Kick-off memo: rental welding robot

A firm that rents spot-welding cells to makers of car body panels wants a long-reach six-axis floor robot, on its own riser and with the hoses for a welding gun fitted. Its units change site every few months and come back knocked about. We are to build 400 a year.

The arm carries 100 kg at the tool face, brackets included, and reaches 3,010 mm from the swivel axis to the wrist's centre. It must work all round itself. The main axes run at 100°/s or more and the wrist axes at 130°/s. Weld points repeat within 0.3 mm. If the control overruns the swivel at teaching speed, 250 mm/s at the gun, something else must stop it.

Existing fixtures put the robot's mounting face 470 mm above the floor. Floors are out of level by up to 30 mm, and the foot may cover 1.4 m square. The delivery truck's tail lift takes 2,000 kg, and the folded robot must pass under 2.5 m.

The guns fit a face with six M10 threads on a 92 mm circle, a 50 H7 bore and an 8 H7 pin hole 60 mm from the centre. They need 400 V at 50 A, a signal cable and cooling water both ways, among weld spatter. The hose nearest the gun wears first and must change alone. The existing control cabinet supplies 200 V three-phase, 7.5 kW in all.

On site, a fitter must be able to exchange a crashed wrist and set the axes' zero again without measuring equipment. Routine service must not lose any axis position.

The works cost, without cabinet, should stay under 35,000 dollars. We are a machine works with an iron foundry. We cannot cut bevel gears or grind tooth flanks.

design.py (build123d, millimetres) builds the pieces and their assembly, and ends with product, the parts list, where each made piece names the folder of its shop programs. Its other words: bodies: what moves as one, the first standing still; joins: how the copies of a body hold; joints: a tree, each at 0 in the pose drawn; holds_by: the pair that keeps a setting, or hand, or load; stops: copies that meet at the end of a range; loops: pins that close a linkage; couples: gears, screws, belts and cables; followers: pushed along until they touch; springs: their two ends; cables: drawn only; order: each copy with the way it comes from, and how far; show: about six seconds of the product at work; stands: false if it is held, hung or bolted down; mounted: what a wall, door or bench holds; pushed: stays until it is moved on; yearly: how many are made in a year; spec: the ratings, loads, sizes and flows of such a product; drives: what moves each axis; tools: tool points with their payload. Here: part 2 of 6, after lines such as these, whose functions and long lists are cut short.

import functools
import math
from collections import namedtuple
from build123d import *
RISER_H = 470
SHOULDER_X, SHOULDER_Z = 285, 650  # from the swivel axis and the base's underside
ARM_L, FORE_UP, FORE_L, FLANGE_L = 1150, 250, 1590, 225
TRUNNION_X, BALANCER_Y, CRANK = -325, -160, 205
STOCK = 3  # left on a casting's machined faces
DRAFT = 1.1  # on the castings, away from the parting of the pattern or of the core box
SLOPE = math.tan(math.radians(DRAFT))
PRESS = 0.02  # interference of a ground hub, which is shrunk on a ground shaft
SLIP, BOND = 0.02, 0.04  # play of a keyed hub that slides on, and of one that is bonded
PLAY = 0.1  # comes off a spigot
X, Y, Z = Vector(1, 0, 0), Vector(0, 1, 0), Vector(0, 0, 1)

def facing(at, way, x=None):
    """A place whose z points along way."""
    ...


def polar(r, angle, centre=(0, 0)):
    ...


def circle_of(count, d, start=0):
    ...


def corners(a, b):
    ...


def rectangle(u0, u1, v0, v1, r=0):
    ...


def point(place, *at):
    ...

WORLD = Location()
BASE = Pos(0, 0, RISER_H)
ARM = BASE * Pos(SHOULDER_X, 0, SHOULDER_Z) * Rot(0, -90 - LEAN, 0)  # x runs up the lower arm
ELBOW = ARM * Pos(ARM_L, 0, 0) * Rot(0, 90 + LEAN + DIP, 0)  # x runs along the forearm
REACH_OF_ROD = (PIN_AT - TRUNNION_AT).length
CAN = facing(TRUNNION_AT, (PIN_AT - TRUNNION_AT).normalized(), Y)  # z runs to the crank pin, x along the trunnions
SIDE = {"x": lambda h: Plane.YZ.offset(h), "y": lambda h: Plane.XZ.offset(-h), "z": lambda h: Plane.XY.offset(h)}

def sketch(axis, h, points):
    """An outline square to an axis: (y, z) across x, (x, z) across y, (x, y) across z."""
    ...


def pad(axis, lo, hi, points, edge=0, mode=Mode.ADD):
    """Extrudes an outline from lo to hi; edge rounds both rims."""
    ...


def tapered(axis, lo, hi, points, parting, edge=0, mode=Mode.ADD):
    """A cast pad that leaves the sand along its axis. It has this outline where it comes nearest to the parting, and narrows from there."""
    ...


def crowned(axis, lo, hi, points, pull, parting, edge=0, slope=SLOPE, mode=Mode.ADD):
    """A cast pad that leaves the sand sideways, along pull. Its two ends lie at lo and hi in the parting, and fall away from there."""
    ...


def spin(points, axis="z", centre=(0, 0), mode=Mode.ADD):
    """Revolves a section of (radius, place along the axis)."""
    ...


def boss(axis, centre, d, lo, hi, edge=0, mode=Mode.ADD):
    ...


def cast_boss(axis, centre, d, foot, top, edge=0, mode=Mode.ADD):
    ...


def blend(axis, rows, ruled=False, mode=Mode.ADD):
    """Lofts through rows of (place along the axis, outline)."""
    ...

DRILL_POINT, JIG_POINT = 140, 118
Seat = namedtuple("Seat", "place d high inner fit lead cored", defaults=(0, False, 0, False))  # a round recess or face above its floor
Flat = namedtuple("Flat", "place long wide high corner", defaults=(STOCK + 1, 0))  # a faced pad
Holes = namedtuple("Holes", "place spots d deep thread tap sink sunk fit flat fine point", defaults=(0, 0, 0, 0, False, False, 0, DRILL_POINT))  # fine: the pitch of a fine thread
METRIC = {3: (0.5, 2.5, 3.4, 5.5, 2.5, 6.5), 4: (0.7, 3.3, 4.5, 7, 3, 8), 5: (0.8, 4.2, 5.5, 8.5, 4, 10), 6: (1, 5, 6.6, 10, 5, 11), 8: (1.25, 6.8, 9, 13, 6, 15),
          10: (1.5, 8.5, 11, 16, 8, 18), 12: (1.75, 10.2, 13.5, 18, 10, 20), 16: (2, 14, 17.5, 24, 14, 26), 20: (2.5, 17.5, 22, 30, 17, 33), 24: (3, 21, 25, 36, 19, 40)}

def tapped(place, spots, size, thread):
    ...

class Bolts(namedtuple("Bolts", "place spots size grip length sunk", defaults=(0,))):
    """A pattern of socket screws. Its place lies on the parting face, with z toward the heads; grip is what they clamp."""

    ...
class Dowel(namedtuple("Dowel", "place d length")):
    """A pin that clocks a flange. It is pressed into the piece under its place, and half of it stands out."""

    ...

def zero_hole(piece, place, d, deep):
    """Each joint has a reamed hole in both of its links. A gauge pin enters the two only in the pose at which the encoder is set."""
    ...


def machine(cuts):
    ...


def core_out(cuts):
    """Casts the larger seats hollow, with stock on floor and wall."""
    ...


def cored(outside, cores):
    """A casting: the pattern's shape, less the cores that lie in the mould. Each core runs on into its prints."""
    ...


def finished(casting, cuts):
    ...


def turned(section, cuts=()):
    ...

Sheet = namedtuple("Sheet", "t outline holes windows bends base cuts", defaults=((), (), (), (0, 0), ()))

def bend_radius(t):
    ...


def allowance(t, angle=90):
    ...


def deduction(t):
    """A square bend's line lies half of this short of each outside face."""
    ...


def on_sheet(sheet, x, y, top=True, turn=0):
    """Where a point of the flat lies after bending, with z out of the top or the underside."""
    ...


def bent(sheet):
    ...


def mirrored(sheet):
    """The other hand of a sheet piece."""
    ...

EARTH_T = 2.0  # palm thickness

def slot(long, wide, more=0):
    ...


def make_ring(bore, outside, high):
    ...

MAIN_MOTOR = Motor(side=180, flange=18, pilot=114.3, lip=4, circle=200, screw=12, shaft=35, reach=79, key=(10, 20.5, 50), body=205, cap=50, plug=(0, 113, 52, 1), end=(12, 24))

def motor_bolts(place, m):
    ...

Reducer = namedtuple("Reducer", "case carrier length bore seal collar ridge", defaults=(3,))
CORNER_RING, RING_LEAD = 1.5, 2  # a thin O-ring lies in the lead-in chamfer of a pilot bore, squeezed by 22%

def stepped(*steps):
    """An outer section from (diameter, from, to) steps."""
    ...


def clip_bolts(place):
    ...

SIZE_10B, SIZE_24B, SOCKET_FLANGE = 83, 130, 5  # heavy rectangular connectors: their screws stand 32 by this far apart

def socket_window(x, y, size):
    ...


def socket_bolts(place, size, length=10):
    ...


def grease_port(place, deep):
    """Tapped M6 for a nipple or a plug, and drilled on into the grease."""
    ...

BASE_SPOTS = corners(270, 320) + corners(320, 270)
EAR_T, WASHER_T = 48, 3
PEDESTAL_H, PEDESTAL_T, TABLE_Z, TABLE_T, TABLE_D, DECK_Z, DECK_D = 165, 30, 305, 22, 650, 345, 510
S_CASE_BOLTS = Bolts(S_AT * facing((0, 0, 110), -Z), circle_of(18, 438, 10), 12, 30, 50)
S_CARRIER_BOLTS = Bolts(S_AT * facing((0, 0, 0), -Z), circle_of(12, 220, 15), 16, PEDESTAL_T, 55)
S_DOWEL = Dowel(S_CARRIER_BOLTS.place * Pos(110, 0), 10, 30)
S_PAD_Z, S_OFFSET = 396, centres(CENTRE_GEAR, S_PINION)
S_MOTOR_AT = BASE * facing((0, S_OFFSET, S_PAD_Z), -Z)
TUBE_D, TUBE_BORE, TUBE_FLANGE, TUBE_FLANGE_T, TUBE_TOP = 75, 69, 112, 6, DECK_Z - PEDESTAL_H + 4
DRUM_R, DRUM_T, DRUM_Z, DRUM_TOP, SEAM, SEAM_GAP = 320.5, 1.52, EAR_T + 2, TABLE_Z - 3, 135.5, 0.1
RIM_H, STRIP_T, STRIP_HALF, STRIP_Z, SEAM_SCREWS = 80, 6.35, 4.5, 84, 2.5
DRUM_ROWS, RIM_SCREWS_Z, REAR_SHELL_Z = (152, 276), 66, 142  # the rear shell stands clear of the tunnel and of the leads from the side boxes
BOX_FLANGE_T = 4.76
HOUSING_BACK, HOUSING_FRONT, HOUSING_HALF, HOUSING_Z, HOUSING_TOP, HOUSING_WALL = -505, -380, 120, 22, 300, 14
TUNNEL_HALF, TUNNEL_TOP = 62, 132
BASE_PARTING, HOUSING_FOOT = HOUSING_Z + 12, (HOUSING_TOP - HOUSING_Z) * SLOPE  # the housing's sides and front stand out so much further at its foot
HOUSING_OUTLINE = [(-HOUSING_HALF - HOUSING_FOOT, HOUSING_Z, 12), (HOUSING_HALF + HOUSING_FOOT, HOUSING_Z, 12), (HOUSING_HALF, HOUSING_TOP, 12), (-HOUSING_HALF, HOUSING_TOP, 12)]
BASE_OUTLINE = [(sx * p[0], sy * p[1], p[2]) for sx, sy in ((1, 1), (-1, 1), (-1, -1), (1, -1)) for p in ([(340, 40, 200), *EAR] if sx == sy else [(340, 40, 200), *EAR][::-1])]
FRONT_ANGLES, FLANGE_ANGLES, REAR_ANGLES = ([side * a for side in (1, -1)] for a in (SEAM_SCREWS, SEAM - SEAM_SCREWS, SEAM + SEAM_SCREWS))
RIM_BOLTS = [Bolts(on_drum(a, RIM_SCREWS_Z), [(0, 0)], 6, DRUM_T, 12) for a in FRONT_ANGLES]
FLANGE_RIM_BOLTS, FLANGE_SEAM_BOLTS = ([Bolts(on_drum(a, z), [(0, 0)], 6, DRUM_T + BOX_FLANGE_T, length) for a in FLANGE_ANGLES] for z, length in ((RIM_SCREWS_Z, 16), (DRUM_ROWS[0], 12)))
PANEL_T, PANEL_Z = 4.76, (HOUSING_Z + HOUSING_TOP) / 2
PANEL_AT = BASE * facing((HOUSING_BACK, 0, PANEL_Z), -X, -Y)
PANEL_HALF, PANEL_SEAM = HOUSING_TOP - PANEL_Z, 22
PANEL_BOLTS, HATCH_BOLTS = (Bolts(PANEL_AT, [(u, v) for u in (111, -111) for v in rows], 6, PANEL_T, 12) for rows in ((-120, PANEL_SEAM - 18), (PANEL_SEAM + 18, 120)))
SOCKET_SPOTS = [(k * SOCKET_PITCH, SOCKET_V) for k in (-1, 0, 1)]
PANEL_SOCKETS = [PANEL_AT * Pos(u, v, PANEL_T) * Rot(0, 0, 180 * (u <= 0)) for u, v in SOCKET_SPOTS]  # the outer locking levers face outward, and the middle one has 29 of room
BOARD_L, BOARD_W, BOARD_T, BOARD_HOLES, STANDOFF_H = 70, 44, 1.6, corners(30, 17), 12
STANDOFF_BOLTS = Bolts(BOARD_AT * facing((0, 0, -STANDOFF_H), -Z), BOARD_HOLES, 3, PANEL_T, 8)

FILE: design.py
BATTERY_AT = PANEL_AT * facing((48, 68, 0), -Z)
BATTERY_BOLTS = Bolts(BATTERY_AT, [(0, 36), (0, -36)], 4, 3, 8)
EARTH_LUG_AT = BASE * facing((HOUSING_FRONT - HOUSING_WALL, -70, 220), -X, -Z)
EARTH_LUG_BOLT = Bolts(EARTH_LUG_AT, [(0, 0)], 6, EARTH_T, 10)
# A gland in the tunnel's mouth keeps the harness's twist and pull from the sockets.
TUNNEL_Z, GLAND_BORE, GLAND_L, GLAND_FLANGE = (EAR_T + 2 + TUNNEL_TOP - HOUSING_WALL) / 2, 58, 40, 5
GLAND_AT = BASE * facing((HOUSING_FRONT - HOUSING_WALL, 0, TUNNEL_Z), -X, Y)
GLAND_BOLTS = Bolts(GLAND_AT, corners(56, 22), 5, GLAND_FLANGE, 12)


def make_harness_gland():
    with BuildPart() as gland:
        pad("z", 0, GLAND_FLANGE, rectangle(-64, 64, -40, 40, 8))
        pad("z", -GLAND_L, 0, rectangle(-46, 46, -32, 32, 14))
        boss("z", (0, 0), GLAND_BORE, -GLAND_L, GLAND_FLANGE, mode=Mode.SUBTRACT)
        blend("z", [(z, rectangle(-half, half, -30, 30, 28)) for z, half in ((-GLAND_L / 2, 30), (GLAND_FLANGE, 44))], True, Mode.SUBTRACT)
        machine([GLAND_BOLTS.clear(GLAND_AT)])
    return gland.part


def cut_holes(bolts, piece):
    """A screw pattern as laser-cut holes in a sheet's base."""
    return [(*tuple(point(piece.inverse() * bolts.place, *s))[:2], METRIC[bolts.size][2]) for s in bolts.spots]


def panel_outline(side):
    edge, seam = side * PANEL_HALF, PANEL_SEAM + side * 0.3
    return [(-HOUSING_HALF, edge, 12), (HOUSING_HALF, edge, 12), (HOUSING_HALF, seam, 2), (-HOUSING_HALF, seam, 2)]


CONNECTOR_PLATE = Sheet(PANEL_T, panel_outline(-1), cut_holes(PANEL_BOLTS, PANEL_AT), [socket_window(*s, SIZE_24B) for s in SOCKET_SPOTS], base=(0, 12), cuts=[socket_bolts(p, SIZE_24B).tapped(PANEL_AT, PANEL_T) for p in PANEL_SOCKETS])
BATTERY_PLATE = Sheet(PANEL_T, panel_outline(1), cut_holes(HATCH_BOLTS, PANEL_AT), base=(0, 80), cuts=[BATTERY_BOLTS.tapped(PANEL_AT, PANEL_T), STANDOFF_BOLTS.clear(PANEL_AT)])


def make_connector_plate():
    return bent(CONNECTOR_PLATE)


def make_battery_plate():
    return bent(BATTERY_PLATE)


BATTERY_BOARD = Sheet(BOARD_T, rectangle(-BOARD_L / 2, BOARD_L / 2, -BOARD_W / 2, BOARD_W / 2), [(*s, 3.2) for s in BOARD_HOLES])


def make_battery_board():
    return bent(BATTERY_BOARD)


def make_standoff():
    with BuildPart() as standoff:
        pad("z", -STANDOFF_H, 0, circle_of(6, 6.35))
        boss("z", (0, 0), 3, -STANDOFF_H, 0, mode=Mode.SUBTRACT)
    return standoff.part


def make_battery_pack():
    with BuildPart() as pack:  # three lithium cells, size AA, in a holder
        pad("z", 0, 3, rectangle(-24, 24, -42, 42, 4))
        pad("y", -28, 28, rectangle(-24, 24, 1, 20, 7))
        machine([BATTERY_BOLTS.clear(BATTERY_AT)])
    return pack.part


# Each side box is bent from one blank: the lid, which follows the drum, the side wall, the floor, and the back with the welding package's socket, which earths it.
# A flange on the drum's seam takes the wall's front end, and an angle on the housing carries the lid.
BOX_T, BOX_SIDE, BOX_TOP, BOX_BACK, BOX_FRONT, BOX_LOW, BOX_GAP = 2.28, 232, 172, -500, -238, 22, 1
BOX_INNER = HOUSING_HALF + (HOUSING_TOP - BOX_TOP) * SLOPE + BOX_GAP
WALL_LINE = deduction(BOX_T) / 2 - BOX_SIDE  # the flat's x and y are those of the lid
WALL_TOP, BOX_WRAP = WALL_LINE + deduction(BOX_T) / 2, BOX_SIDE - BOX_INNER - deduction(BOX_T) / 2 - 3
BACK_LINE, WALL_START, FLOOR_LINE = BOX_BACK + deduction(BOX_T) / 2, WALL_LINE - 4, WALL_TOP - BOX_TOP + BOX_LOW + deduction(BOX_T) / 2
BOX_SOCKET, WALL_OVER_EAR, FLOOR_FRONT, BOX_REAR_EDGE = (BACK_LINE - 62, WALL_TOP - 78), WALL_TOP - BOX_TOP + EAR_T + 2, -358, BACK_LINE + 5
NEAR_BOX_AT = FAR_BOX_AT = BASE * Pos(0, 0, BOX_TOP - BOX_T)
LID_R = DRUM_R + DRUM_T + BOX_GAP
LID_ARC = [180 + math.degrees(a) for a in (math.acos(-BOX_FRONT / LID_R), math.asin(BOX_INNER / LID_R))]
LID_EDGE = [polar(LID_R, LID_ARC[0]), (*polar(LID_R / math.cos(math.radians(LID_ARC[0] - LID_ARC[1]) / 2), sum(LID_ARC) / 2), LID_R - 5), polar(LID_R, LID_ARC[1])]
FLANGE_MID, FLANGE_HALF, BOX_ANGLE_X, BOX_ANGLE_HALF = (RIM_SCREWS_Z + DRUM_ROWS[0]) / 2, 57, -452, 36
BOX_WALL_BOLTS = [Bolts(BASE * facing((-268, side * (BOX_SIDE - BOX_T), FLANGE_MID), Y * side), [(0, 36), (0, -36)], 6, BOX_T, 8) for side in (-1, 1)]
BOX_LID_BOLTS = [Bolts(NEAR_BOX_AT * Pos(BOX_ANGLE_X, side * 150), [(-22, 0), (22, 0)], 6, BOX_T, 8) for side in (-1, 1)]
NEAR_BOX = Sheet(BOX_T, [(BOX_BACK, -BOX_INNER, 2), (BOX_BACK, WALL_LINE + 8), (BOX_REAR_EDGE, WALL_LINE + 8), (BOX_REAR_EDGE, WALL_START), (BACK_LINE - BOX_WRAP, WALL_START), (BACK_LINE - BOX_WRAP, FLOOR_LINE + 4), (BOX_REAR_EDGE, FLOOR_LINE + 4),
                         (BOX_REAR_EDGE, FLOOR_LINE - BOX_WRAP), (FLOOR_FRONT + 22, FLOOR_LINE - BOX_WRAP, 4), (FLOOR_FRONT, FLOOR_LINE - 6), (FLOOR_FRONT, WALL_OVER_EAR), (BOX_FRONT, WALL_OVER_EAR), *LID_EDGE],
                 cut_holes(BOX_LID_BOLTS[0], NEAR_BOX_AT) + [(seat.position.X, WALL_TOP - BOX_TOP + seat.position.Z - RISER_H, METRIC[6][2]) for seat in BOX_WALL_BOLTS[0].seats()]
                 + [(BOX_SOCKET[0] + u, BOX_SOCKET[1] + v, METRIC[4][2]) for u, v in socket_bolts(WORLD, SIZE_10B).spots], [socket_window(*BOX_SOCKET, SIZE_10B)],
                 [((BOX_FRONT, WALL_LINE), (BOX_REAR_EDGE, WALL_LINE), -90), ((BACK_LINE, FLOOR_LINE + 4), (BACK_LINE, WALL_START), -90), ((FLOOR_FRONT, FLOOR_LINE), (BOX_REAR_EDGE, FLOOR_LINE), -90)], (-420, -180))
FAR_BOX = mirrored(NEAR_BOX)


def angle_piece(t, half, first, second, angle):
    """A strip with one bend. The undersides of its legs meet on x = 0, and are this long from there."""
    back = (bend_radius(t) + t) * math.tan(math.radians(angle / 2))
    line = allowance(t, angle) / 2 - back
    return Sheet(t, rectangle(-first, 2 * line + second, -half, half, 3), bends=[((line, half), (line, -half), angle)], base=(-first / 2, 0))


FLANGE_BEND = FLANGE_ANGLES[0] - 90
FLANGE_Y_IN = BOX_SIDE - BOX_T - BOX_FLANGE_T
FLANGE_CORNER = (FLANGE_Y_IN * math.cos(math.radians(FLANGE_BEND)) - DRUM_R - DRUM_T) / math.sin(math.radians(FLANGE_BEND))
BOX_FLANGES = [BASE * facing((FLANGE_CORNER, side * FLANGE_Y_IN, FLANGE_MID), Y * side) for side in (-1, 1)]
BOX_FLANGE = angle_piece(BOX_FLANGE_T, FLANGE_HALF, 50, 27, FLANGE_BEND)._replace(cuts=[BOX_WALL_BOLTS[0].tapped(BOX_FLANGES[0], BOX_FLANGE_T), *[b[1].clear(BOX_FLANGES[0])._replace(deep=BOX_FLANGE_T + 1) for b in (FLANGE_RIM_BOLTS, FLANGE_SEAM_BOLTS)]])
BOX_ANGLES = [BASE * facing((BOX_ANGLE_X, side * (HOUSING_HALF + (HOUSING_TOP - BOX_TOP + BOX_T) * SLOPE), BOX_TOP - BOX_T), Y * side + Z * SLOPE, Z - Y * side * SLOPE) for side in (-1, 1)]  # they follow the housing's draft
BOX_BOLTS = [Bolts(p, [(-30, 22), (-30, -22)], 6, BOX_FLANGE_T, 12) for p in BOX_ANGLES]
BOX_ANGLE = angle_piece(BOX_FLANGE_T, BOX_ANGLE_HALF, 42, 40, 90 + DRAFT)._replace(cuts=[BOX_BOLTS[0].clear(BOX_ANGLES[0]), BOX_LID_BOLTS[0].tapped(BOX_ANGLES[0], BOX_FLANGE_T)])
BOX_SOCKETS = [NEAR_BOX_AT * on_sheet(NEAR_BOX, *BOX_SOCKET), FAR_BOX_AT * on_sheet(FAR_BOX, BOX_SOCKET[0], -BOX_SOCKET[1])]
BOX_SOCKET_BOLTS = [socket_bolts(p, SIZE_10B, 12) for p in BOX_SOCKETS]


def make_near_side_box():
    return bent(NEAR_BOX)


def make_far_side_box():
    return bent(FAR_BOX)


def make_side_box_flange():
    return bent(BOX_FLANGE)


def make_side_box_angle():
    return bent(BOX_ANGLE)


# The swivel's stop. From 174 degrees either way the table's dog pushes a lever aside, by 25 degrees at the working limit of 180.
# The lever then comes over one of two switches: it is clear of it up to 180.3, trips it at 181.4, and covers it from 182.7 on. That opens the stop circuit
# At 183.2 the lever meets a urethane buffer, which takes a hit at teaching speed, and at 185.2 the lug. A harder hit bends the soft lever at 41 kN, until it lies on the lug's
# second flank, still in the dog's way; the dog bears 92 kN. The lever is then renewed. The stop takes about 0.9 kJ; from faster runs the controller brakes ahead of the limit.
DOG_R, DOG_HALF = 395, 22
LEVER_X, LEVER_L, LEVER_HALF, LEVER_HUB, LEVER_T, LEVER_WASHER_T, LEVER_BOSS_Z, LUG_TOP = -480, 128, 18, 24, 25.4, 1.5, HOUSING_TOP + 4, HOUSING_TOP + 38
LEVER_SWING, LUG_SWING, LEVER_BEND, LUG_FACE, LUG_FLANK = 36, 41.5, 10, (33, 64), 36
PIVOT_D, PIVOT_L, PIVOT_SUNK, PIVOT_THREAD, PIVOT_THREAD_L = 25, 40, 10, 20, 27  # its shoulder stands in a reamed seat, and takes the shear
PIVOT_AT = BASE * Pos(LEVER_X, 0, LEVER_BOSS_Z)
LEVER_AT = PIVOT_AT * Pos(0, 0, LEVER_WASHER_T)
LEVER_SIDE = [(-LEVER_HUB, LEVER_HUB, LEVER_HUB), (8, LEVER_HUB, 20), (28, LEVER_HALF, 20), (LEVER_L + LEVER_HALF, LEVER_HALF, LEVER_HALF)]
STOP_LEVER = Sheet(LEVER_T, [(x, -y, r) for x, y, r in LEVER_SIDE] + LEVER_SIDE[::-1], base=(60, 0), cuts=[Holes(Pos(0, 0, LEVER_T), [(0, 0)], PIVOT_D, LEVER_T + 3, fit=True)])
LUG_HEEL, LUG_KNEE = (tuple(point(Pos(LEVER_X, 0) * Rot(0, 0, LUG_SWING), along, LEVER_HALF))[:2] for along in LUG_FACE)
STOP_LUG = [(*LUG_HEEL, 4), (*LUG_KNEE, 20), (*polar(LUG_FLANK, LUG_SWING + LEVER_BEND, LUG_KNEE), 6), (-424, 108, 8), (-496, 108, 8), (-496, 44, 8)]
BUFFER, BUFFER_X = (10.5, 25, 20), 48
BUFFERS = [LEVER_AT * Rot(0, 0, side * LEVER_SWING) * facing((BUFFER_X, side * (LEVER_HALF + BUFFER[2]), LEVER_T / 2), -Y * side) for side in (1, -1)]
SWITCH_D, SWITCH_L, SWITCH_R, SWITCH_SWING, SWITCH_UP, SWITCH_NUT_H = 12, 50, 85, 42.5, 3.5, 4
SWITCHES = [BASE * Pos(*polar(SWITCH_R, side * SWITCH_SWING, (LEVER_X, 0)), HOUSING_TOP + SWITCH_UP) for side in (1, -1)]
SWIVEL_ZERO = BASE * facing((-315, 84, TABLE_Z + TABLE_T / 2), -X)  # in the table's rim, in line with one of the lugs


def make_stop_lever():
    return bent(STOP_LEVER)


def make_lever_pivot():
    with BuildPart() as screw:  # ISO 7379
        spin([(0, -PIVOT_THREAD_L), (PIVOT_THREAD / 2, -PIVOT_THREAD_L, -1), (PIVOT_THREAD / 2, 0), ((PIVOT_D - PLAY) / 2, 0), ((PIVOT_D - PLAY) / 2, PIVOT_L), (18, PIVOT_L), (18, PIVOT_L + 18, -2), (0, PIVOT_L + 18)])
        pad("z", PIVOT_L + 8, PIVOT_L + 18, circle_of(6, 12 / math.cos(math.pi / 6)), mode=Mode.SUBTRACT)
    return screw.part


def make_switch_nut():
    with BuildPart() as nut:
        pad("z", 0, SWITCH_NUT_H, circle_of(6, 17 / math.cos(math.pi / 6)))
        boss("z", (0, 0), SWITCH_D, 0, SWITCH_NUT_H, mode=Mode.SUBTRACT)
    return nut.part


def make_overrun_switch():
    return turned([(0, -SWITCH_L), (4, -SWITCH_L), (4, 12 - SWITCH_L), (SWITCH_D / 2, 12 - SWITCH_L, -1), (SWITCH_D / 2, 0, -0.5), (0, 0)])


# The welding package rolls in a circular cable chain inside the drum. One end piece stands on the base's floor and one hangs under the table; each grips the leads
CHAIN_R, CHAIN_D, CHAIN_H, CHAIN_START, CHAIN_FOLD, CHAIN_TAB = 272, 44, 26, 228, 372, 4
CHAIN_ENDS = [BASE * Rot(0, 0, CHAIN_START) * facing((CHAIN_R, 0, z), way, Y) for z, way in ((EAR_T, Z), (TABLE_Z, -Z))]
CHAIN_BOLTS = [Bolts(p, [(-26, 20), (-26, -20)], 6, CHAIN_TAB, 12) for p in CHAIN_ENDS]


# The lower run lies in the trough between the pedestal and the rim. A shelf carries the upper run wherever the fold never comes, so that 120 degrees of it hang free at most
SHELF_T, SHELF_IN, SHELF_OUT, SHELF_MIDDLE, SHELF_HALF, SHELF_RAMP, POST_R, POST_L = 3.04, 243, 313, 205, 62, 34, 307, 168
SHELF_AT = BASE * Rot(0, 0, SHELF_MIDDLE) * Pos(0, 0, RIM_H + POST_L)
POST_ANGLES = (146, 196, 240, 264)
POST_BOLTS = Bolts(BASE * Pos(0, 0, RIM_H), [polar(POST_R, a) for a in POST_ANGLES], 6, 0, 10)
SHELF_BOLTS = POST_BOLTS._replace(place=BASE * Pos(0, 0, RIM_H + POST_L), grip=SHELF_T, length=12)


def past_shelf(r, side, ahead):
    return tuple(point(Rot(0, 0, side * SHELF_HALF), r, side * ahead))[:2]


def shelf_edge(r):
    return [(*past_shelf(r, -1, SHELF_RAMP), 5), *[(*polar(r / math.cos(math.radians(SHELF_HALF / 4)), k * SHELF_HALF / 4), r) for k in (-3, -1, 1, 3)], (*past_shelf(r, 1, SHELF_RAMP), 5)]


CHAIN_SHELF = Sheet(SHELF_T, shelf_edge(SHELF_OUT) + shelf_edge(SHELF_IN)[::-1], cut_holes(SHELF_BOLTS, SHELF_AT), base=(CHAIN_R, 0),
                    bends=[(past_shelf(SHELF_IN, 1, 6), past_shelf(SHELF_OUT, 1, 6), -25), (past_shelf(SHELF_OUT, -1, 6), past_shelf(SHELF_IN, -1, 6), -25)])


def make_chain_shelf():
    return bent(CHAIN_SHELF)


def make_shelf_post():
    with BuildPart() as post:
        pad("z", 0, POST_L, circle_of(6, 10 / math.cos(math.pi / 6)))
        boss("z", (0, 0), POST_BOLTS.size, -POST_BOLTS.length, 0)
        machine([SHELF_BOLTS._replace(spots=[(0, 0)]).tapped(POST_BOLTS.place)])
    return post.part


def make_chain_end():
    with BuildPart() as end:
        pad("z", 0, CHAIN_TAB, rectangle(-34, 26, -CHAIN_H, CHAIN_H, 4))
        pad("z", 0, 2 * CHAIN_H, rectangle(-14, 26, -CHAIN_H, CHAIN_H, 4))
        boss("x", (0, CHAIN_H), CHAIN_D + 1, -34, 26, mode=Mode.SUBTRACT)
        machine([CHAIN_BOLTS[0].clear(CHAIN_ENDS[0])])
    return end.part


BASE_DRILLING = ([b.tapped(BASE) for b in (*RIM_BOLTS, *FLANGE_RIM_BOLTS, PANEL_BOLTS, HATCH_BOLTS, *BOX_BOLTS, CHAIN_BOLTS[0], GLAND_BOLTS, POST_BOLTS)]
                 + [EARTH_LUG_BOLT.tapped(BASE, HOUSING_WALL + 2), zero_hole(BASE, SWIVEL_ZERO * Pos(0, 0, 181), 8, 76)]
                 + [Holes(BASE.inverse() * p * Pos(0, 0, -SWITCH_UP), [(0, 0)], SWITCH_D - 1, HOUSING_WALL + 5, HOUSING_WALL + 3, SWITCH_D, fine=1) for p in SWITCHES]
                 + [Holes(BASE.inverse() * p * Pos(0, 0, BUFFER[2] - 3), [(0, 0)], BUFFER[1], BUFFER[2] - 3, point=JIG_POINT) for p in BUFFERS]
                 + [Holes(Pos(0, 0, EAR_T), BASE_SPOTS, 22, EAR_T + STOCK + 1), Holes(Pos(0, 0, EAR_T), corners(366, 339), 16, EAR_T + STOCK + 1), Holes(Pos(0, 0, EAR_T), corners(341, 307) + corners(316, 340), 12, EAR_T + STOCK + 1)])
BASE_MILLING = [Flat(facing((0, 0, 0), -Z), 800, 740), Seat(facing((0, 0, PEDESTAL_H - PEDESTAL_T), -Z), 256, STOCK + 1),
                Seat(Pos(0, 0, PEDESTAL_H + 5), 340, STOCK + 1), Seat(Pos(0, 0, PEDESTAL_H), 300, 5, fit=True, lead=1), Seat(Pos(0, 0, PEDESTAL_H - TUBE_FLANGE_T), TUBE_FLANGE, TUBE_FLANGE_T, fit=True, lead=RING_LEAD),
                Holes(Pos(0, 0, PEDESTAL_H), S_CARRIER_BOLTS.spots, 17.5, PEDESTAL_T + 1), S_DOWEL.hole(BASE, True),
                Seat(BASE.inverse() * PIVOT_AT, 2 * LEVER_HUB + 6, STOCK + 1), tapped(BASE.inverse() * PIVOT_AT, [(0, 0)], PIVOT_THREAD, 50),
                Seat(BASE.inverse() * PIVOT_AT * Pos(0, 0, -PIVOT_SUNK), PIVOT_D, PIVOT_SUNK, fit=True)]


@functools.cache
def base_outside():
    with BuildPart() as base:
        tapered("z", -STOCK, EAR_T, BASE_OUTLINE, BASE_PARTING)
        fillet(base.edges().group_by(Axis.Z)[-1], 5)
        spin([(300, 40), (DRUM_R + (DRUM_Z - 40) * SLOPE, 40), (DRUM_R - (RIM_H - DRUM_Z) * SLOPE, RIM_H), (DRUM_R - 18, RIM_H)])  # the drum's rim
        for spot in POST_BOLTS.spots:
            cast_boss("z", spot, 20, 40, RIM_H)
        spin([(0, 40), (222, 40), (196, EAR_T + 10), (164, 130), (163, PEDESTAL_H + 5 + STOCK), (0, PEDESTAL_H + 5 + STOCK)])  # the pedestal
        with BuildPart():  # the housing
            crowned("x", HOUSING_BACK - 20, HOUSING_FRONT + (HOUSING_TOP - BASE_PARTING) * SLOPE, HOUSING_OUTLINE, "z", BASE_PARTING)
            split(bisect_by=SIDE["x"](HOUSING_BACK))
        pad("x", HOUSING_FRONT - 5, -150, [(-TUNNEL_HALF - 2.5, HOUSING_Z, 12), (TUNNEL_HALF + 2.5, HOUSING_Z, 12), (TUNNEL_HALF, TUNNEL_TOP, 20), (-TUNNEL_HALF, TUNNEL_TOP, 20)])
        spin([(0, -STOCK), (298, -STOCK), (294, 28, -6), (0, 28)], mode=Mode.SUBTRACT)
        cast_boss("z", (LEVER_X, 0), 2 * LEVER_HUB - 2, HOUSING_TOP - 1, LEVER_BOSS_Z + STOCK, 2)
        for side in (1, -1):  # the lever's lugs, and drains under the foot
            tapered("z", HOUSING_TOP - 3, LUG_TOP, [(x, side * y, r) for x, y, r in STOP_LUG], HOUSING_TOP, 2)
            pad("y", *sorted((side * 280, side * 360)), [(-77, -20), (77, -20), (76, 12, 8), (-76, 12, 8)], mode=Mode.SUBTRACT)
    return base.part

@functools.cache
def base_cores():
    ceiling, inside, wall, half = PEDESTAL_H - PEDESTAL_T - STOCK, HOUSING_HALF - HOUSING_WALL - 4, HOUSING_FRONT - HOUSING_WALL, TUNNEL_HALF - HOUSING_WALL
    with BuildPart() as pedestal:
        spin([(0, -45), (198, -45), (200, 28), (182, 38), (140, ceiling), (46, ceiling), (44, 215), (0, 215)])
    with BuildPart() as housing:  # its ceiling stays level, for the switches' nuts; its floor takes the draft of both
        blend("x", [(x, rectangle(less - inside, inside - less, HOUSING_Z + HOUSING_WALL + 2 * less, HOUSING_TOP - HOUSING_WALL, 12)) for x, less in ((HOUSING_BACK, 0), (wall, 2.2))], True)
        tapered("x", HOUSING_BACK, wall, rectangle(-LEVER_HUB, LEVER_HUB, LEVER_BOSS_Z - 44, HOUSING_TOP, 10), wall, mode=Mode.SUBTRACT)  # a rib takes the lever's pivot
    with BuildPart() as tunnel:
        floor, roof = EAR_T + 2, TUNNEL_TOP - HOUSING_WALL
        pad("x", wall - 25, -115, [(-half, floor, 14), (half, floor, 14), (half + 0.7, TUNNEL_Z), (half, roof, 14), (-half, roof, 14), (-half - 0.7, TUNNEL_Z)])
    return {"tunnel": tunnel.part, "pedestal": pedestal.part, "housing": housing.part}


@functools.cache
def base_casting():
    return cored(base_outside(), base_cores())


def make_base():
    return finished(base_casting(), BASE_DRILLING + BASE_MILLING)


# ---------------------------------------------------------------- shoulder and elbow reducers
L_FACE, U_FACE, HUB_PLATE, MOTOR_BEHIND = -85, -245, 25, 141  # the carriers' faces in y, and the motor's flange behind them
L_AT, U_AT = ARM * facing((0, L_FACE, 0), Y), ARM * facing((ARM_L, U_FACE, 0), Y)
L_CASE_AT, U_CASE_AT = BASE * facing((SHOULDER_X, L_FACE, SHOULDER_Z), Y), ELBOW * facing((0, U_FACE, 0), Y)
L_REDUCER = Reducer(stepped((320, 7, 30), (370, 30, 55), (328 - PLAY, 55, 68), (316, 68, 110)), 270 - PLAY, 108, 52.06, (62, 328), 36)
U_REDUCER = Reducer(stepped((280, 7, 30), (325, 30, 55), (284 - PLAY, 55, 68), (272, 68, 95)), 250 - PLAY, 93, 52.06, (62, 284), 36)
L_RATIO, U_RATIO = 201, 217
L_CASE_BOLTS = Bolts(L_CASE_AT * facing((0, 0, 55), -Z), circle_of(16, 348, 11.25), 12, 25, 45)
U_CASE_BOLTS = Bolts(U_CASE_AT * facing((0, 0, 55), -Z), circle_of(16, 304, 11.25), 12, 25, 45)


def hub_bolts(place, first, sunk):
    """Three groups of seven M12 and two M16 hold a hub to its carrier."""
    groups, face = [first + 120 * k for k in range(3)], place * Rot(180, 0, 0)
    return (Bolts(face, [polar(112, g + 11 * k) for g in groups for k in range(-3, 4)], 12, HUB_PLATE, 45, sunk), Bolts(face, [polar(83, g + 10 * k) for g in groups for k in (-1, 1)], 16, HUB_PLATE, 50, sunk))


L_HUB_BOLTS, U_HUB_BOLTS = hub_bolts(L_AT, 33, 2), hub_bolts(U_AT, -55, 6)
L_DOWEL, U_DOWEL = Dowel(L_HUB_BOLTS[0].place * Rot(0, 0, -27) * Pos(112, 0), 10, 30), Dowel(U_HUB_BOLTS[0].place * Rot(0, 0, 5) * Pos(112, 0), 10, 30)
L_MOTOR_AT = L_CASE_AT * facing((0, 0, MOTOR_BEHIND), -Z, Y)
U_MOTOR_AT = U_CASE_AT * facing((0, 0, MOTOR_BEHIND), -Z, Y)
MAIN_INPUT, MAIN_KEYWAY = [(0, 20), (26, 20), (26, 108), (17.5 + SLIP / 2, 108, -0.5), (17.5 + SLIP / 2, 60), (0, 60)], (-10, 20.8, 60, 108)  # the motor's keyed shaft slides in
SHOULDER_ZERO, ELBOW_ZERO = (-226, -8), (ARM_L - 190, -46)  # the gauge pins' places on the lower arm


def reducer_seats(place, red, lip):
    """The case's recess, its pilot bore and the motor's register."""
    flange, pilot, end = 2 * red.case[2][0], red.seal[1], red.case[-1][1]
    front = lambda z: place * facing((0, 0, z), -Z)
    return [Seat(front(55), flange + 1, 55 - lip + STOCK), Seat(front(70), pilot, 15, fit=True, lead=1),
            Seat(place * Pos(0, 0, MOTOR_BEHIND), 262, STOCK + 1), Seat(place * Pos(0, 0, end + 2), MAIN_MOTOR.pilot, MOTOR_BEHIND - end - 2, fit=True, lead=RING_LEAD)]


# ---------------------------------------------------------------- turret
CHEEK_IN, CHEEK_OUT = 148, 172  # from the balancer's middle
NEAR_Y, FAR_Y = BALANCER_Y - CHEEK_OUT, BALANCER_Y + CHEEK_OUT
SHOULDER, TRUNNION = (SHOULDER_X, SHOULDER_Z), (TRUNNION_X, SHOULDER_Z)
FLANGE_R, FLANGE_HOLES_R, FLANGE_Y, RIM_Y = 258, 235, (-12, 10), L_FACE + MOTOR_BEHIND + STOCK
COLUMN_Y, COLUMN_WALL = (-66, 32), 20
TURRET_PARTING, S_BOSS_HALF = TABLE_Z + TABLE_T / 2, 82  # what stands on the table is drafted along y, from the far cheek's middle and the near one's
TRUNNION_D, TRUNNION_CAP, TRUNNION_CAP_T = 50, 132, 8
TRUNNIONS = [BASE * facing((TRUNNION_X, BALANCER_Y + s * CHEEK_OUT, SHOULDER_Z), Y * s) for s in (-1, 1)]
TRUNNION_BOLTS = [Bolts(p, circle_of(4, 114, 45), 8, TRUNNION_CAP_T, 20) for p in TRUNNIONS]
CHEEK_TOP = [(-44, 430), (-44, 511, 40), (-24, 590, 40), (-62, 672, 30), (-240, 660, 80), (-300, 730, 60), (-402, 712, 68), (-398, 584, 68), (-310, 522, 30), (-232, 520, 20)]
GUARD_Z, GUARD_T, HOSE_PAD_Y, HOSE_PAD = 694, 4.76, -362, (-214, 556)  # the face of the near cheek's blocks, and the middle of the lower one
UPPER_BLOCK, BLOCK_HOLES = (-182, 641), [(-38, 0), (38, 0)]
THIN, THICK, HEAVY = 4.76, 6.35, 7.94  # the hose brackets' plates
GUARD_AT = BASE * Pos(0, 0, GUARD_Z)
GUARD_BOLTS = Bolts(GUARD_AT, [(-52, 2), (-4, 2)], 6, GUARD_T, 12)
HOSE_PLATE_AT = BASE * facing((HOSE_PAD[0], HOSE_PAD_Y, HOSE_PAD[1]), -Y)
HOSE_PLATE_BOLTS = Bolts(HOSE_PLATE_AT, BLOCK_HOLES, 12, HEAVY, 25)
SLEEVE_BRACKET_AT = BASE * Pos(75, -277, TABLE_Z + TABLE_T)
SLEEVE_BOLTS = Bolts(SLEEVE_BRACKET_AT, [(-40, 8), (30, 8)], 8, THIN, 16)
MOTOR_CLIP = BASE * facing((122, COLUMN_Y[1], 436), Y) * Rot(0, 0, 60)  # on the column: it holds the leads of the swivel and shoulder motors
DOG_TOP = TABLE_Z + TABLE_T + 12
DOG_SCREW, DOG_PIN = Bolts(BASE * Pos(DOG_R - 12, 0, DOG_TOP), [(0, 0)], 6, 0, 12), Dowel(BASE * facing((DOG_R - 38, 0, TABLE_Z + 1), -Z), 6, 20)
TURRET_NIPPLES = [BASE * facing((0, S_OFFSET + S_BOSS_HALF - (362 - DECK_Z) * SLOPE, 362), Y + Z * SLOPE), BASE * facing((SHOULDER_X, RIM_Y, SHOULDER_Z + 150), Y)]
TURRET_PLUGS = [BASE * Pos(-130, 90, DECK_Z), BASE * facing((SHOULDER_X + 106, RIM_Y, SHOULDER_Z - 106), Y)]  # old grease leaves here
HOSE_SLOT_AT, HOSE_SLOT = Rot(0, 0, 200) * Pos(287, 0, TABLE_Z + TABLE_T) * Rot(0, 0, 90), (110, 52)
TURRET_MILLING = [Seat(facing((0, 0, PEDESTAL_H + 110), -Z), 480, STOCK + 1, 380), Seat(facing((0, 0, PEDESTAL_H + 122), -Z), 400, 12, fit=True, lead=1), S_CASE_BOLTS.tapped(BASE),
                  Seat(facing((0, 0, DECK_Z - 6), -Z), 95, 15, fit=True, lead=1),
                  Flat(Pos(0, S_OFFSET, S_PAD_Z), 190, 190), Seat(Pos(0, S_OFFSET, S_PAD_Z - 8), MAIN_MOTOR.pilot, 8, fit=True, lead=RING_LEAD), motor_bolts(S_MOTOR_AT, MAIN_MOTOR).tapped(BASE),
                  *reducer_seats(BASE.inverse() * L_CASE_AT, L_REDUCER, 13), L_CASE_BOLTS.tapped(BASE), motor_bolts(L_MOTOR_AT, MAIN_MOTOR).tapped(BASE),
                  *[cut for p, b in zip(TRUNNIONS, TRUNNION_BOLTS) for cut in (Seat(BASE.inverse() * p, 142, STOCK + 1, TRUNNION_D - 6), b.tapped(BASE))]]
TRUNNION_ROUGHING = [Holes(BASE.inverse() * p * Pos(0, 0, STOCK), [(0, 0)], TRUNNION_D - 3, CHEEK_OUT - CHEEK_IN + 2 * STOCK) for p in TRUNNIONS]
TRUNNION_BORING = [Seat(BASE.inverse() * p * Pos(0, 0, CHEEK_IN - CHEEK_OUT - 1), TRUNNION_D, CHEEK_OUT - CHEEK_IN + 1, fit=True, lead=1) for p in TRUNNIONS]  # bored in line
TURRET_DRILLING = [Holes(facing((SHOULDER_X, FLANGE_Y[0], SHOULDER_Z), -Y), [polar(FLANGE_HOLES_R, a) for a in range(-15, 151, 15)], 17.5, 24),
                   Holes(facing((0, 0, TABLE_Z), -Z), [polar(298, -a) for a in (*range(45, 136, 15), *range(240, 256, 15), *range(315, 331, 15))], 14, TABLE_T + 2),
                   GUARD_BOLTS.tapped(BASE), HOSE_PLATE_BOLTS.tapped(BASE), SLEEVE_BOLTS.tapped(BASE), tapped(facing((UPPER_BLOCK[0], HOSE_PAD_Y, UPPER_BLOCK[1]), -Y), BLOCK_HOLES, 12, 18),
                   *[grease_port(BASE.inverse() * p, 34) for p in TURRET_NIPPLES + TURRET_PLUGS], CHAIN_BOLTS[1].tapped(BASE), clip_bolts(MOTOR_CLIP).tapped(BASE),
                   DOG_SCREW.tapped(BASE), DOG_PIN.hole(BASE), tapped(facing((0, NEAR_Y - 2, 0), -Y), [(-60, 538)], 8, 14),
                   zero_hole(BASE, SWIVEL_ZERO, 8, 14), zero_hole(BASE, ARM * facing((SHOULDER_ZERO[0], FLANGE_Y[1], SHOULDER_ZERO[1]), Y), 8, 26)]


@functools.cache
def turret_outside():
    seat, rim, top, near = PEDESTAL_H + 110 - STOCK, TABLE_D / 2 - TABLE_T / 2 * SLOPE, TABLE_Z + TABLE_T, (NEAR_Y + BALANCER_Y - CHEEK_IN) / 2
    with BuildPart() as turret:
        spin([(0, seat), (236, seat), (238, TABLE_Z, -6), (rim, TABLE_Z), (TABLE_D / 2, TURRET_PARTING), (rim, top, -2.5), (DECK_D / 2, top, -3), (DECK_D / 2 - 5, DECK_Z, 8), (0, DECK_Z)])
        tapered("z", TABLE_Z + 1, DOG_TOP, [(270, -52, 5), (328, -DOG_HALF, 20), (DOG_R, -DOG_HALF, 6), (DOG_R, DOG_HALF, 6), (328, DOG_HALF, 20), (270, 52, 5)], TURRET_PARTING, 3)  # the dog
        cast_boss("z", polar(302, -20), 32, TURRET_PARTING, top + 22, 3)
        tapered("z", DECK_Z, S_PAD_Z + STOCK, rectangle(-S_BOSS_HALF, S_BOSS_HALF, S_OFFSET - S_BOSS_HALF, S_OFFSET + S_BOSS_HALF, 40), DECK_Z)  # the swivel motor's boss, with a column for each screw
        for x, y in motor_bolts(S_MOTOR_AT, MAIN_MOTOR).spots:
            cast_boss("z", (x, S_OFFSET + y), 40, DECK_Z - 5, S_PAD_Z + STOCK)
        # shoulder housing, its drilled flange and its column
        spin([(0, -72), (203, -72, -3), (205, 0), (204.5, 22, -5), (181, 24), (175, RIM_Y), (0, RIM_Y)], "y", SHOULDER)
        arc = [(*polar(FLANGE_R / math.cos(math.radians(15)), a, SHOULDER), FLANGE_R) for a in range(-15, 136, 30)]
        tapered("y", *FLANGE_Y, [polar(190, -60, SHOULDER), (*polar(FLANGE_R / math.cos(math.radians(8)), -38, SHOULDER), 30), *arc, (*polar(FLANGE_R / math.cos(math.radians(10)), 160, SHOULDER), 60), polar(190, 185, SHOULDER)], 0, 3)
        tapered("y", FLANGE_Y[0] - 8, FLANGE_Y[1] + 4, [(*polar(250, 89, SHOULDER), 4), (*polar(288, 86, SHOULDER), 6), (*polar(294, 75, SHOULDER), 6), (*polar(250, 72, SHOULDER), 4)], 0, 3)  # the lug for a stop block, which is sold apart
        tapered("y", *COLUMN_Y, [(100, TABLE_Z + 10), (300, TABLE_Z + 10), (300, 390, 60), (400, 490), (100, 620)], 0)
        # the balancer's cradle: two cheeks, the wall between them, and the arch to the shoulder
        tapered("y", NEAR_Y, NEAR_Y + CHEEK_OUT - CHEEK_IN, [(-44, 425, 6), *CHEEK_TOP[1:], (-184, 425, 6)], near, 4)
        tapered("y", FAR_Y - CHEEK_OUT + CHEEK_IN, FAR_Y, [(-60, DECK_Z - 10, 5), (-60, 520, 40), *CHEEK_TOP[2:-1], (-228, 480, 80), (-222, DECK_Z - 10, 5)], 0, 4)
        blend("z", [(DECK_Z - 22, rectangle(-166, -30, -236, -178, 8)), (436, rectangle(-181, -46, NEAR_Y + 2, NEAR_Y + 50, 8))], True)
        crowned("x", -180.5, -159.5, [(-200, DECK_Z - 22, 6), (0, DECK_Z - 22, 6), (0, 500, 5), (-24, 500, 5), (-70, 408, 70), (-250, 408, 70), (-298, 500, 5), (near, 500, 5), (near, 432, 20)], "y", BALANCER_Y, 4, -SLOPE)
        pad("y", -9, 14, [(-70, 560), (-20, 604, 40), (70, 604, 40), (112, 540), (112, GUARD_Z), (-70, GUARD_Z)])
        for side in (-1, 1):
            boss("y", TRUNNION, 140, *sorted(BALANCER_Y + side * h for h in (CHEEK_IN + 1, CHEEK_OUT + STOCK)))
        # on the near cheek: two blocks with a channel between them, a step beside the lower one, and a raised border with four round bosses
        for x, z in (UPPER_BLOCK, HOSE_PAD):
            tapered("y", HOSE_PAD_Y, NEAR_Y + 5, rectangle(x - 54, x + 54, z - 23, z + 23, 7), near, 2)
        for face, outline in ((NEAR_Y - 14, rectangle(-166, -118, 526, 548, 6)), (NEAR_Y - 2, [(-122, 658), (-66, 664, 22), (-32, 590, 32), (-51, 511, 48), (-51, 440, 6), (-84, 440, 6), (-84, 520, 20), (-74, 580, 20), (-122, 640)])):
            tapered("y", face, NEAR_Y + 5, outline, near)
        for spot in ((-80, 648), (-62, 622), (-50, 594), (-54, 564)):
            cast_boss("y", spot, 16, NEAR_Y, NEAR_Y - 4, 1)
        with Locations(HOSE_SLOT_AT):  # the hose slot
            with BuildPart(mode=Mode.PRIVATE) as sand:
                for face in (0, -TABLE_T):
                    tapered("z", *sorted((face, -TABLE_T / 2)), slot(*HOSE_SLOT), face)
            add(sand.part, mode=Mode.SUBTRACT)
        for angle in (-50, -14):  # notches under the table's rim
            tapered("z", TABLE_Z, TABLE_Z + 6, [tuple(point(Rot(0, 0, angle), *p[:2]))[:2] for p in rectangle(TABLE_D / 2 - 14, TABLE_D / 2 + 6, -20, 20)], TABLE_Z, mode=Mode.SUBTRACT)
    return turret.part


@functools.cache
def turret_cores():
    seat, pilot = PEDESTAL_H + 110 - STOCK, PEDESTAL_H + 122 - STOCK
    with BuildPart() as chamber:  # for the swivel's gears, with the cable hole and the motor's well
        spin([(0, seat - 40), (196, seat - 40), (197, seat), (196.5, pilot), (185, pilot), (180, DECK_Z - 21, -8), (43, DECK_Z - 21), (42, DECK_Z + 28), (0, DECK_Z + 28)])
        cast_boss("z", (0, S_OFFSET), 110, pilot, S_PAD_Z + 34)
    with BuildPart() as bore:  # for the shoulder reducer
        spin([(0, -105), (183.5, -105), (182, L_FACE + 55 - STOCK), (161.7, L_FACE + 55 - STOCK), (160.5, L_FACE + 113), (54, L_FACE + 113), (52.8, RIM_Y + 26), (0, RIM_Y + 26)], "y", SHOULDER)
    with BuildPart() as column:  # a closed box, with one core hole
        tapered("y", COLUMN_Y[0] + COLUMN_WALL, COLUMN_Y[1] - COLUMN_WALL, [(100 + COLUMN_WALL, DECK_Z + 8, 10), (300 - COLUMN_WALL, DECK_Z + 8, 10), (300 - COLUMN_WALL, 430, 10), (190, 450, 60), (100 + COLUMN_WALL, 500, 6)], 0)
        cast_boss("y", (178, 398), 57, 0, 95)
    return {"gear_chamber": chamber.part, "shoulder_bore": bore.part, "column": column.part}


@functools.cache
def turret_casting():
    return cored(turret_outside(), turret_cores())


def make_turret():
    return finished(turret_casting(), TURRET_DRILLING + TURRET_MILLING + TRUNNION_ROUGHING + TRUNNION_BORING)


GUARD = Sheet(GUARD_T, [(-95, -10, 6), (14, -10, 6), (14, 44, 6), (95, 44, 6), (95, 310, 6), (-130, 310, 4), (-196, 204, 4), (-95, 204)], cut_holes(GUARD_BOLTS, GUARD_AT),
              bends=[((-95, 180), (95, 180), -45), ((-104, 204), (-104, 310), -90)], base=(0, 80))


def make_motor_guard():
    return bent(GUARD)


# ---------------------------------------------------------------- balancer
CAN_R, CAN_NOSE_R, CAN_BORE, CAN_BACK, CAN_FRONT, CAN_BOSS = 143, 138, 232, -215, 310, 146
COVER_T, ROD_D, EYE_NECK, EYE_D, EYE_W, PIN_D, PISTON_T, ROD_L, ROD_SEAT = 20, 50, 62, 84, 38.1, 40, 24, 510, 8
ROD_END = REACH_OF_ROD - EYE_NECK
PISTON_Z = ROD_END - ROD_L + ROD_SEAT
# Three nested springs, wound to alternate hands: 41.5 N/mm together, 15.4 kN with the arm upright and 23.2 kN at 76 degrees, where they give 4,700 N m against the arm's 8,900.
# With the curvature factor, the outer one, hot coiled from 51CrV4 bar, goes from 495 to 735 MPa over that stroke. The middle and the inner one, cold coiled
# from oil-tempered CrSi wire, go from 530 to 820. All three are ground flat, shot peened and preset, and stay 45 or more from solid
Spring = namedtuple("Spring", "wire outer coils free fitted")
SPRING_STEP, SPRING_SEAT = 4, -16  # each spring's seats stand a step higher than its outer neighbour's, and pilot that one
OUTER_SPRING, MIDDLE_SPRING, INNER_SPRING = (Spring(*size, CAN_FRONT - PISTON_Z - SPRING_SEAT - 2 * k * SPRING_STEP) for k, size in enumerate(((20, 226, 10.5, 875), (17, 180, 12, 825), (13, 141, 15.5, 840))))
OUTER_PILOT, MIDDLE_PILOT, INNER_PILOT = (s.outer / 2 - s.wire - 1 for s in (OUTER_SPRING, MIDDLE_SPRING, INNER_SPRING))
SPRING_NAMES = ("Outer spring", "Middle spring", "Inner spring")
GUIDE_TUBE_BORE, GUIDE_TUBE_L = 100, 240  # the slender inner spring is guided on a tube, whose flange is its seat
SPRING_GUIDE = [(GUIDE_TUBE_BORE / 2, 0, -0.5), (MIDDLE_PILOT, 0), (MIDDLE_PILOT, -SPRING_STEP, -1), (INNER_PILOT, -SPRING_STEP), (INNER_PILOT, 16 - GUIDE_TUBE_L), (INNER_PILOT - 4, -GUIDE_TUBE_L), (GUIDE_TUBE_BORE / 2, -GUIDE_TUBE_L)]
COVER_AT, CAP_AT = CAN * Pos(0, 0, CAN_FRONT), CAN * facing((0, 0, CAN_BACK), -Z)
PISTON_AT, ROD_AT, EYE_AT = CAN * Pos(0, 0, PISTON_Z), CAN * Pos(0, 0, ROD_END), CAN * facing((0, 0, REACH_OF_ROD), X, Z)
COVER_BOLTS = Bolts(COVER_AT, circle_of(12, 255, 15), 10, COVER_T - 11, 30, 11)
CAP_BOLTS = Bolts(CAP_AT, circle_of(4, 100, 45), 6, 6, 16)
PISTON_BOLT = Bolts(PISTON_AT * facing((0, 0, -ROD_SEAT), -Z), [(0, 0)], 20, PISTON_T - ROD_SEAT, 50)
STUD_D, STUD_IN_ROD, STUD_IN_EYE = 24, 36, 24
BUSH_D, BUSH_L, BUSH_FLANGE, BUSH_FLANGE_T = 60, 60, 75, 7.5
COVER_NOSE = COVER_T + BUSH_FLANGE_T - BUSH_L
FRONT_COVER = [(BUSH_D / 2, COVER_NOSE, -0.5), (GUIDE_TUBE_BORE / 2 - PLAY, COVER_NOSE, -2), (GUIDE_TUBE_BORE / 2 - PLAY, -SPRING_STEP), (OUTER_PILOT, -SPRING_STEP, -1.5), (OUTER_PILOT, 0), (CAN_NOSE_R, 0, -0.5), (CAN_NOSE_R, COVER_T, -2), (BUSH_D / 2, COVER_T, -0.5)]
FRONT_COVER_CUTS = [COVER_BOLTS.clear(COVER_AT), Holes(Pos(0, 0, COVER_T), circle_of(2, 85, 90), 7, COVER_T - COVER_NOSE + 1)]  # two vents
CAN_HOLE = 44
REAR_CAP = [(0, -3), (CAN_HOLE / 2 - 1, -3, -0.5), (CAN_HOLE / 2 - 1, 0), (58, 0), (58, 6, -1), (41, 6), (36, 13), (0, 13)]
REAR_CAP_CUTS = [CAP_BOLTS.clear(CAP_AT)]
BUSH_IN, BUSH_OUT = (ROD_D + 0.18) / 2, (BUSH_D + 0.09) / 2  # pressing it in closes the bore by half of its play
ROD_BUSH = [(BUSH_IN, BUSH_FLANGE_T - BUSH_L, -0.5), (BUSH_OUT, BUSH_FLANGE_T - BUSH_L, -0.5), (BUSH_OUT, 0), (BUSH_FLANGE / 2, 0), (BUSH_FLANGE / 2, BUSH_FLANGE_T, -0.5), (BUSH_IN, BUSH_FLANGE_T, -0.5)]
PISTON = [(11, -PISTON_T, -0.5), (113, -PISTON_T, -2), (113, SPRING_SEAT, -0.5), (OUTER_PILOT, SPRING_SEAT), (OUTER_PILOT, SPRING_SEAT + SPRING_STEP, -1), (MIDDLE_PILOT, SPRING_SEAT + SPRING_STEP), (MIDDLE_PILOT, SPRING_SEAT + 2 * SPRING_STEP, -1),
          (INNER_PILOT, SPRING_SEAT + 2 * SPRING_STEP), (INNER_PILOT, 12, -2), ((ROD_D + PLAY) / 2, 12, -1), ((ROD_D + PLAY) / 2, -ROD_SEAT), (11, -ROD_SEAT)]
ROD_CUTS = [PISTON_BOLT.tapped(ROD_AT), tapped(WORLD, [(0, 0)], STUD_D, STUD_IN_ROD)]
EYE_OUTLINE = [(-EYE_NECK, -28), (EYE_D / 2 - 60, -EYE_D / 2, 60), (EYE_D / 2, -EYE_D / 2, EYE_D / 2), (EYE_D / 2, EYE_D / 2, EYE_D / 2), (EYE_D / 2 - 60, EYE_D / 2, 60), (-EYE_NECK, 28)]
EYE_BORE, EYE_FACE, EYE_NIPPLE = 47, facing((-EYE_NECK, 0, 0), -X, Y), facing((0, -EYE_D / 2, 0), -Y)  # the grease enters between the two bearings
EYE_CUTS = [Seat(Pos(0, 0, -EYE_W / 2 - 1), EYE_BORE, EYE_W + 1, fit=True, lead=0.5), Flat(EYE_FACE, 80, 60), tapped(EYE_FACE, [(0, 0)], STUD_D, STUD_IN_EYE + 3)]
EYE_DRILLING = [grease_port(EYE_NIPPLE, (EYE_D - EYE_BORE) / 2 + 2)]
TRUNNION_FLOOR, TRUNNION_WASHER_T = CAN_BOSS - 24, 1.5  # a thrust washer on each bore's floor meets the pin's end; the rod's eye follows the housing sideways
TRUNNION_IN = CHEEK_OUT - TRUNNION_FLOOR - TRUNNION_WASHER_T - 2 * PLAY
TRUNNION_PORT = Pos(0, 0, 16)  # greased through the pin
TRUNNION_PIN = [(0, -TRUNNION_IN), ((TRUNNION_D - PRESS) / 2, -TRUNNION_IN, -1), ((TRUNNION_D - PRESS) / 2, 0), (TRUNNION_CAP / 2, 0), (TRUNNION_CAP / 2, TRUNNION_CAP_T, -1.5), (44, TRUNNION_CAP_T), (38, 16), (0, 16)]
TRUNNION_PIN_CUTS = [TRUNNION_BOLTS[0].clear(TRUNNIONS[0]), tapped(Pos(0, 0, TRUNNION_CAP_T), circle_of(2, 114), 6, TRUNNION_CAP_T + 2), grease_port(TRUNNION_PORT, 34), Holes(facing((0, 0, -TRUNNION_IN), -Z), [(0, 0)], 5, 34)]
CAN_MILLING = [Seat(Pos(0, 0, CAN_FRONT), 2 * CAN_NOSE_R + 8, 2 * STOCK, CAN_BORE - 8), COVER_BOLTS.tapped(CAN),
               *[cut for s in (1, -1) for cut in (Seat(facing((s * CAN_BOSS, 0, 0), X * s), 104, STOCK + 1), Seat(facing((s * TRUNNION_FLOOR, 0, 0), X * s), 58, CAN_BOSS - TRUNNION_FLOOR, fit=True, lead=0.5, cored=True))]]
JACKING_HOLES = tapped(CAN.inverse() * CAP_AT, circle_of(2, 76), 16, 26)  # under the cap: two screws in them hold the piston forward while the pins go in or come out
CAN_DRILLING = [CAP_BOLTS.tapped(CAN), JACKING_HOLES]


@functools.cache
def balancer_casting():
    with BuildPart() as can:
        spin([(CAN_HOLE / 2, CAN_BACK), (66, CAN_BACK), (72, CAN_BACK + 6), (CAN_R, CAN_BACK + 18, 26), (CAN_R, 60), (CAN_NOSE_R, CAN_FRONT + STOCK), (CAN_BORE / 2, CAN_FRONT + STOCK), (CAN_BORE / 2, CAN_FRONT - 45), (CAN_BORE / 2 + 9, CAN_FRONT - 75),
              (CAN_BORE / 2 + 12, 80), (CAN_BORE / 2, 50), (CAN_BORE / 2, -50), (CAN_BORE / 2 + 12, -80), (CAN_BORE / 2 + 12, CAN_BACK + 30, -10), (CAN_HOLE / 2, CAN_BACK + 19)])
        for side in (1, -1):
            boss("x", (0, 0), 100, *sorted((side * 120, side * (CAN_BOSS + STOCK))))
            lug = Solid.extrude(sketch("z", 26, [(side * 62, 120, 3), (side * 100, 146, 14), (side * 126, 120, 14), (side * 128, 50, 3)]), Z * 30)
            add(lug & Solid.extrude(sketch("x", -CAN_R, [(40, 28), (150, 31), (150, 51), (40, 54)]), X * 2 * CAN_R))  # lifting lugs, drafted
        core_out(CAN_MILLING)
    return can.part


def make_balancer_housing():
    return finished(balancer_casting(), CAN_DRILLING + CAN_MILLING)


def make_balancer_front_cover():
    return turned(FRONT_COVER, FRONT_COVER_CUTS)


def make_balancer_rear_cap():
    return turned(REAR_CAP, REAR_CAP_CUTS)


def make_balancer_bush():
    return turned(ROD_BUSH)


def make_balancer_piston():
    return turned(PISTON)


def make_balancer_rod():
    return turned(rectangle(0, ROD_D / 2, -ROD_L, 0), ROD_CUTS)


def make_balancer_rod_eye():
    with BuildPart() as eye:
        pad("z", -EYE_W / 2, EYE_W / 2, EYE_OUTLINE)
        machine(EYE_CUTS + EYE_DRILLING)
    return eye.part


def make_outer_spring():
    return make_ring(OUTER_SPRING.outer - 2 * OUTER_SPRING.wire, OUTER_SPRING.outer, OUTER_SPRING.fitted)


def make_middle_spring():
    return make_ring(MIDDLE_SPRING.outer - 2 * MIDDLE_SPRING.wire, MIDDLE_SPRING.outer, MIDDLE_SPRING.fitted)


def make_spring_guide():
    return turned(SPRING_GUIDE)


def make_inner_spring():
    return make_ring(INNER_SPRING.outer - 2 * INNER_SPRING.wire, INNER_SPRING.outer, INNER_SPRING.fitted)


def make_trunnion_pin():
    return turned(TRUNNION_PIN, TRUNNION_PIN_CUTS)


# ---------------------------------------------------------------- lower arm
HUB_R, HUB_OUT, HUB_IN, BRIDGE_T, LOBE_R, TOP_HUB_R, TOP_HUB_OUT, ARM_WALL, ARM_PAD_Y = 200, -255, L_FACE + 5, 27, 60, 168, -300, 13, -290
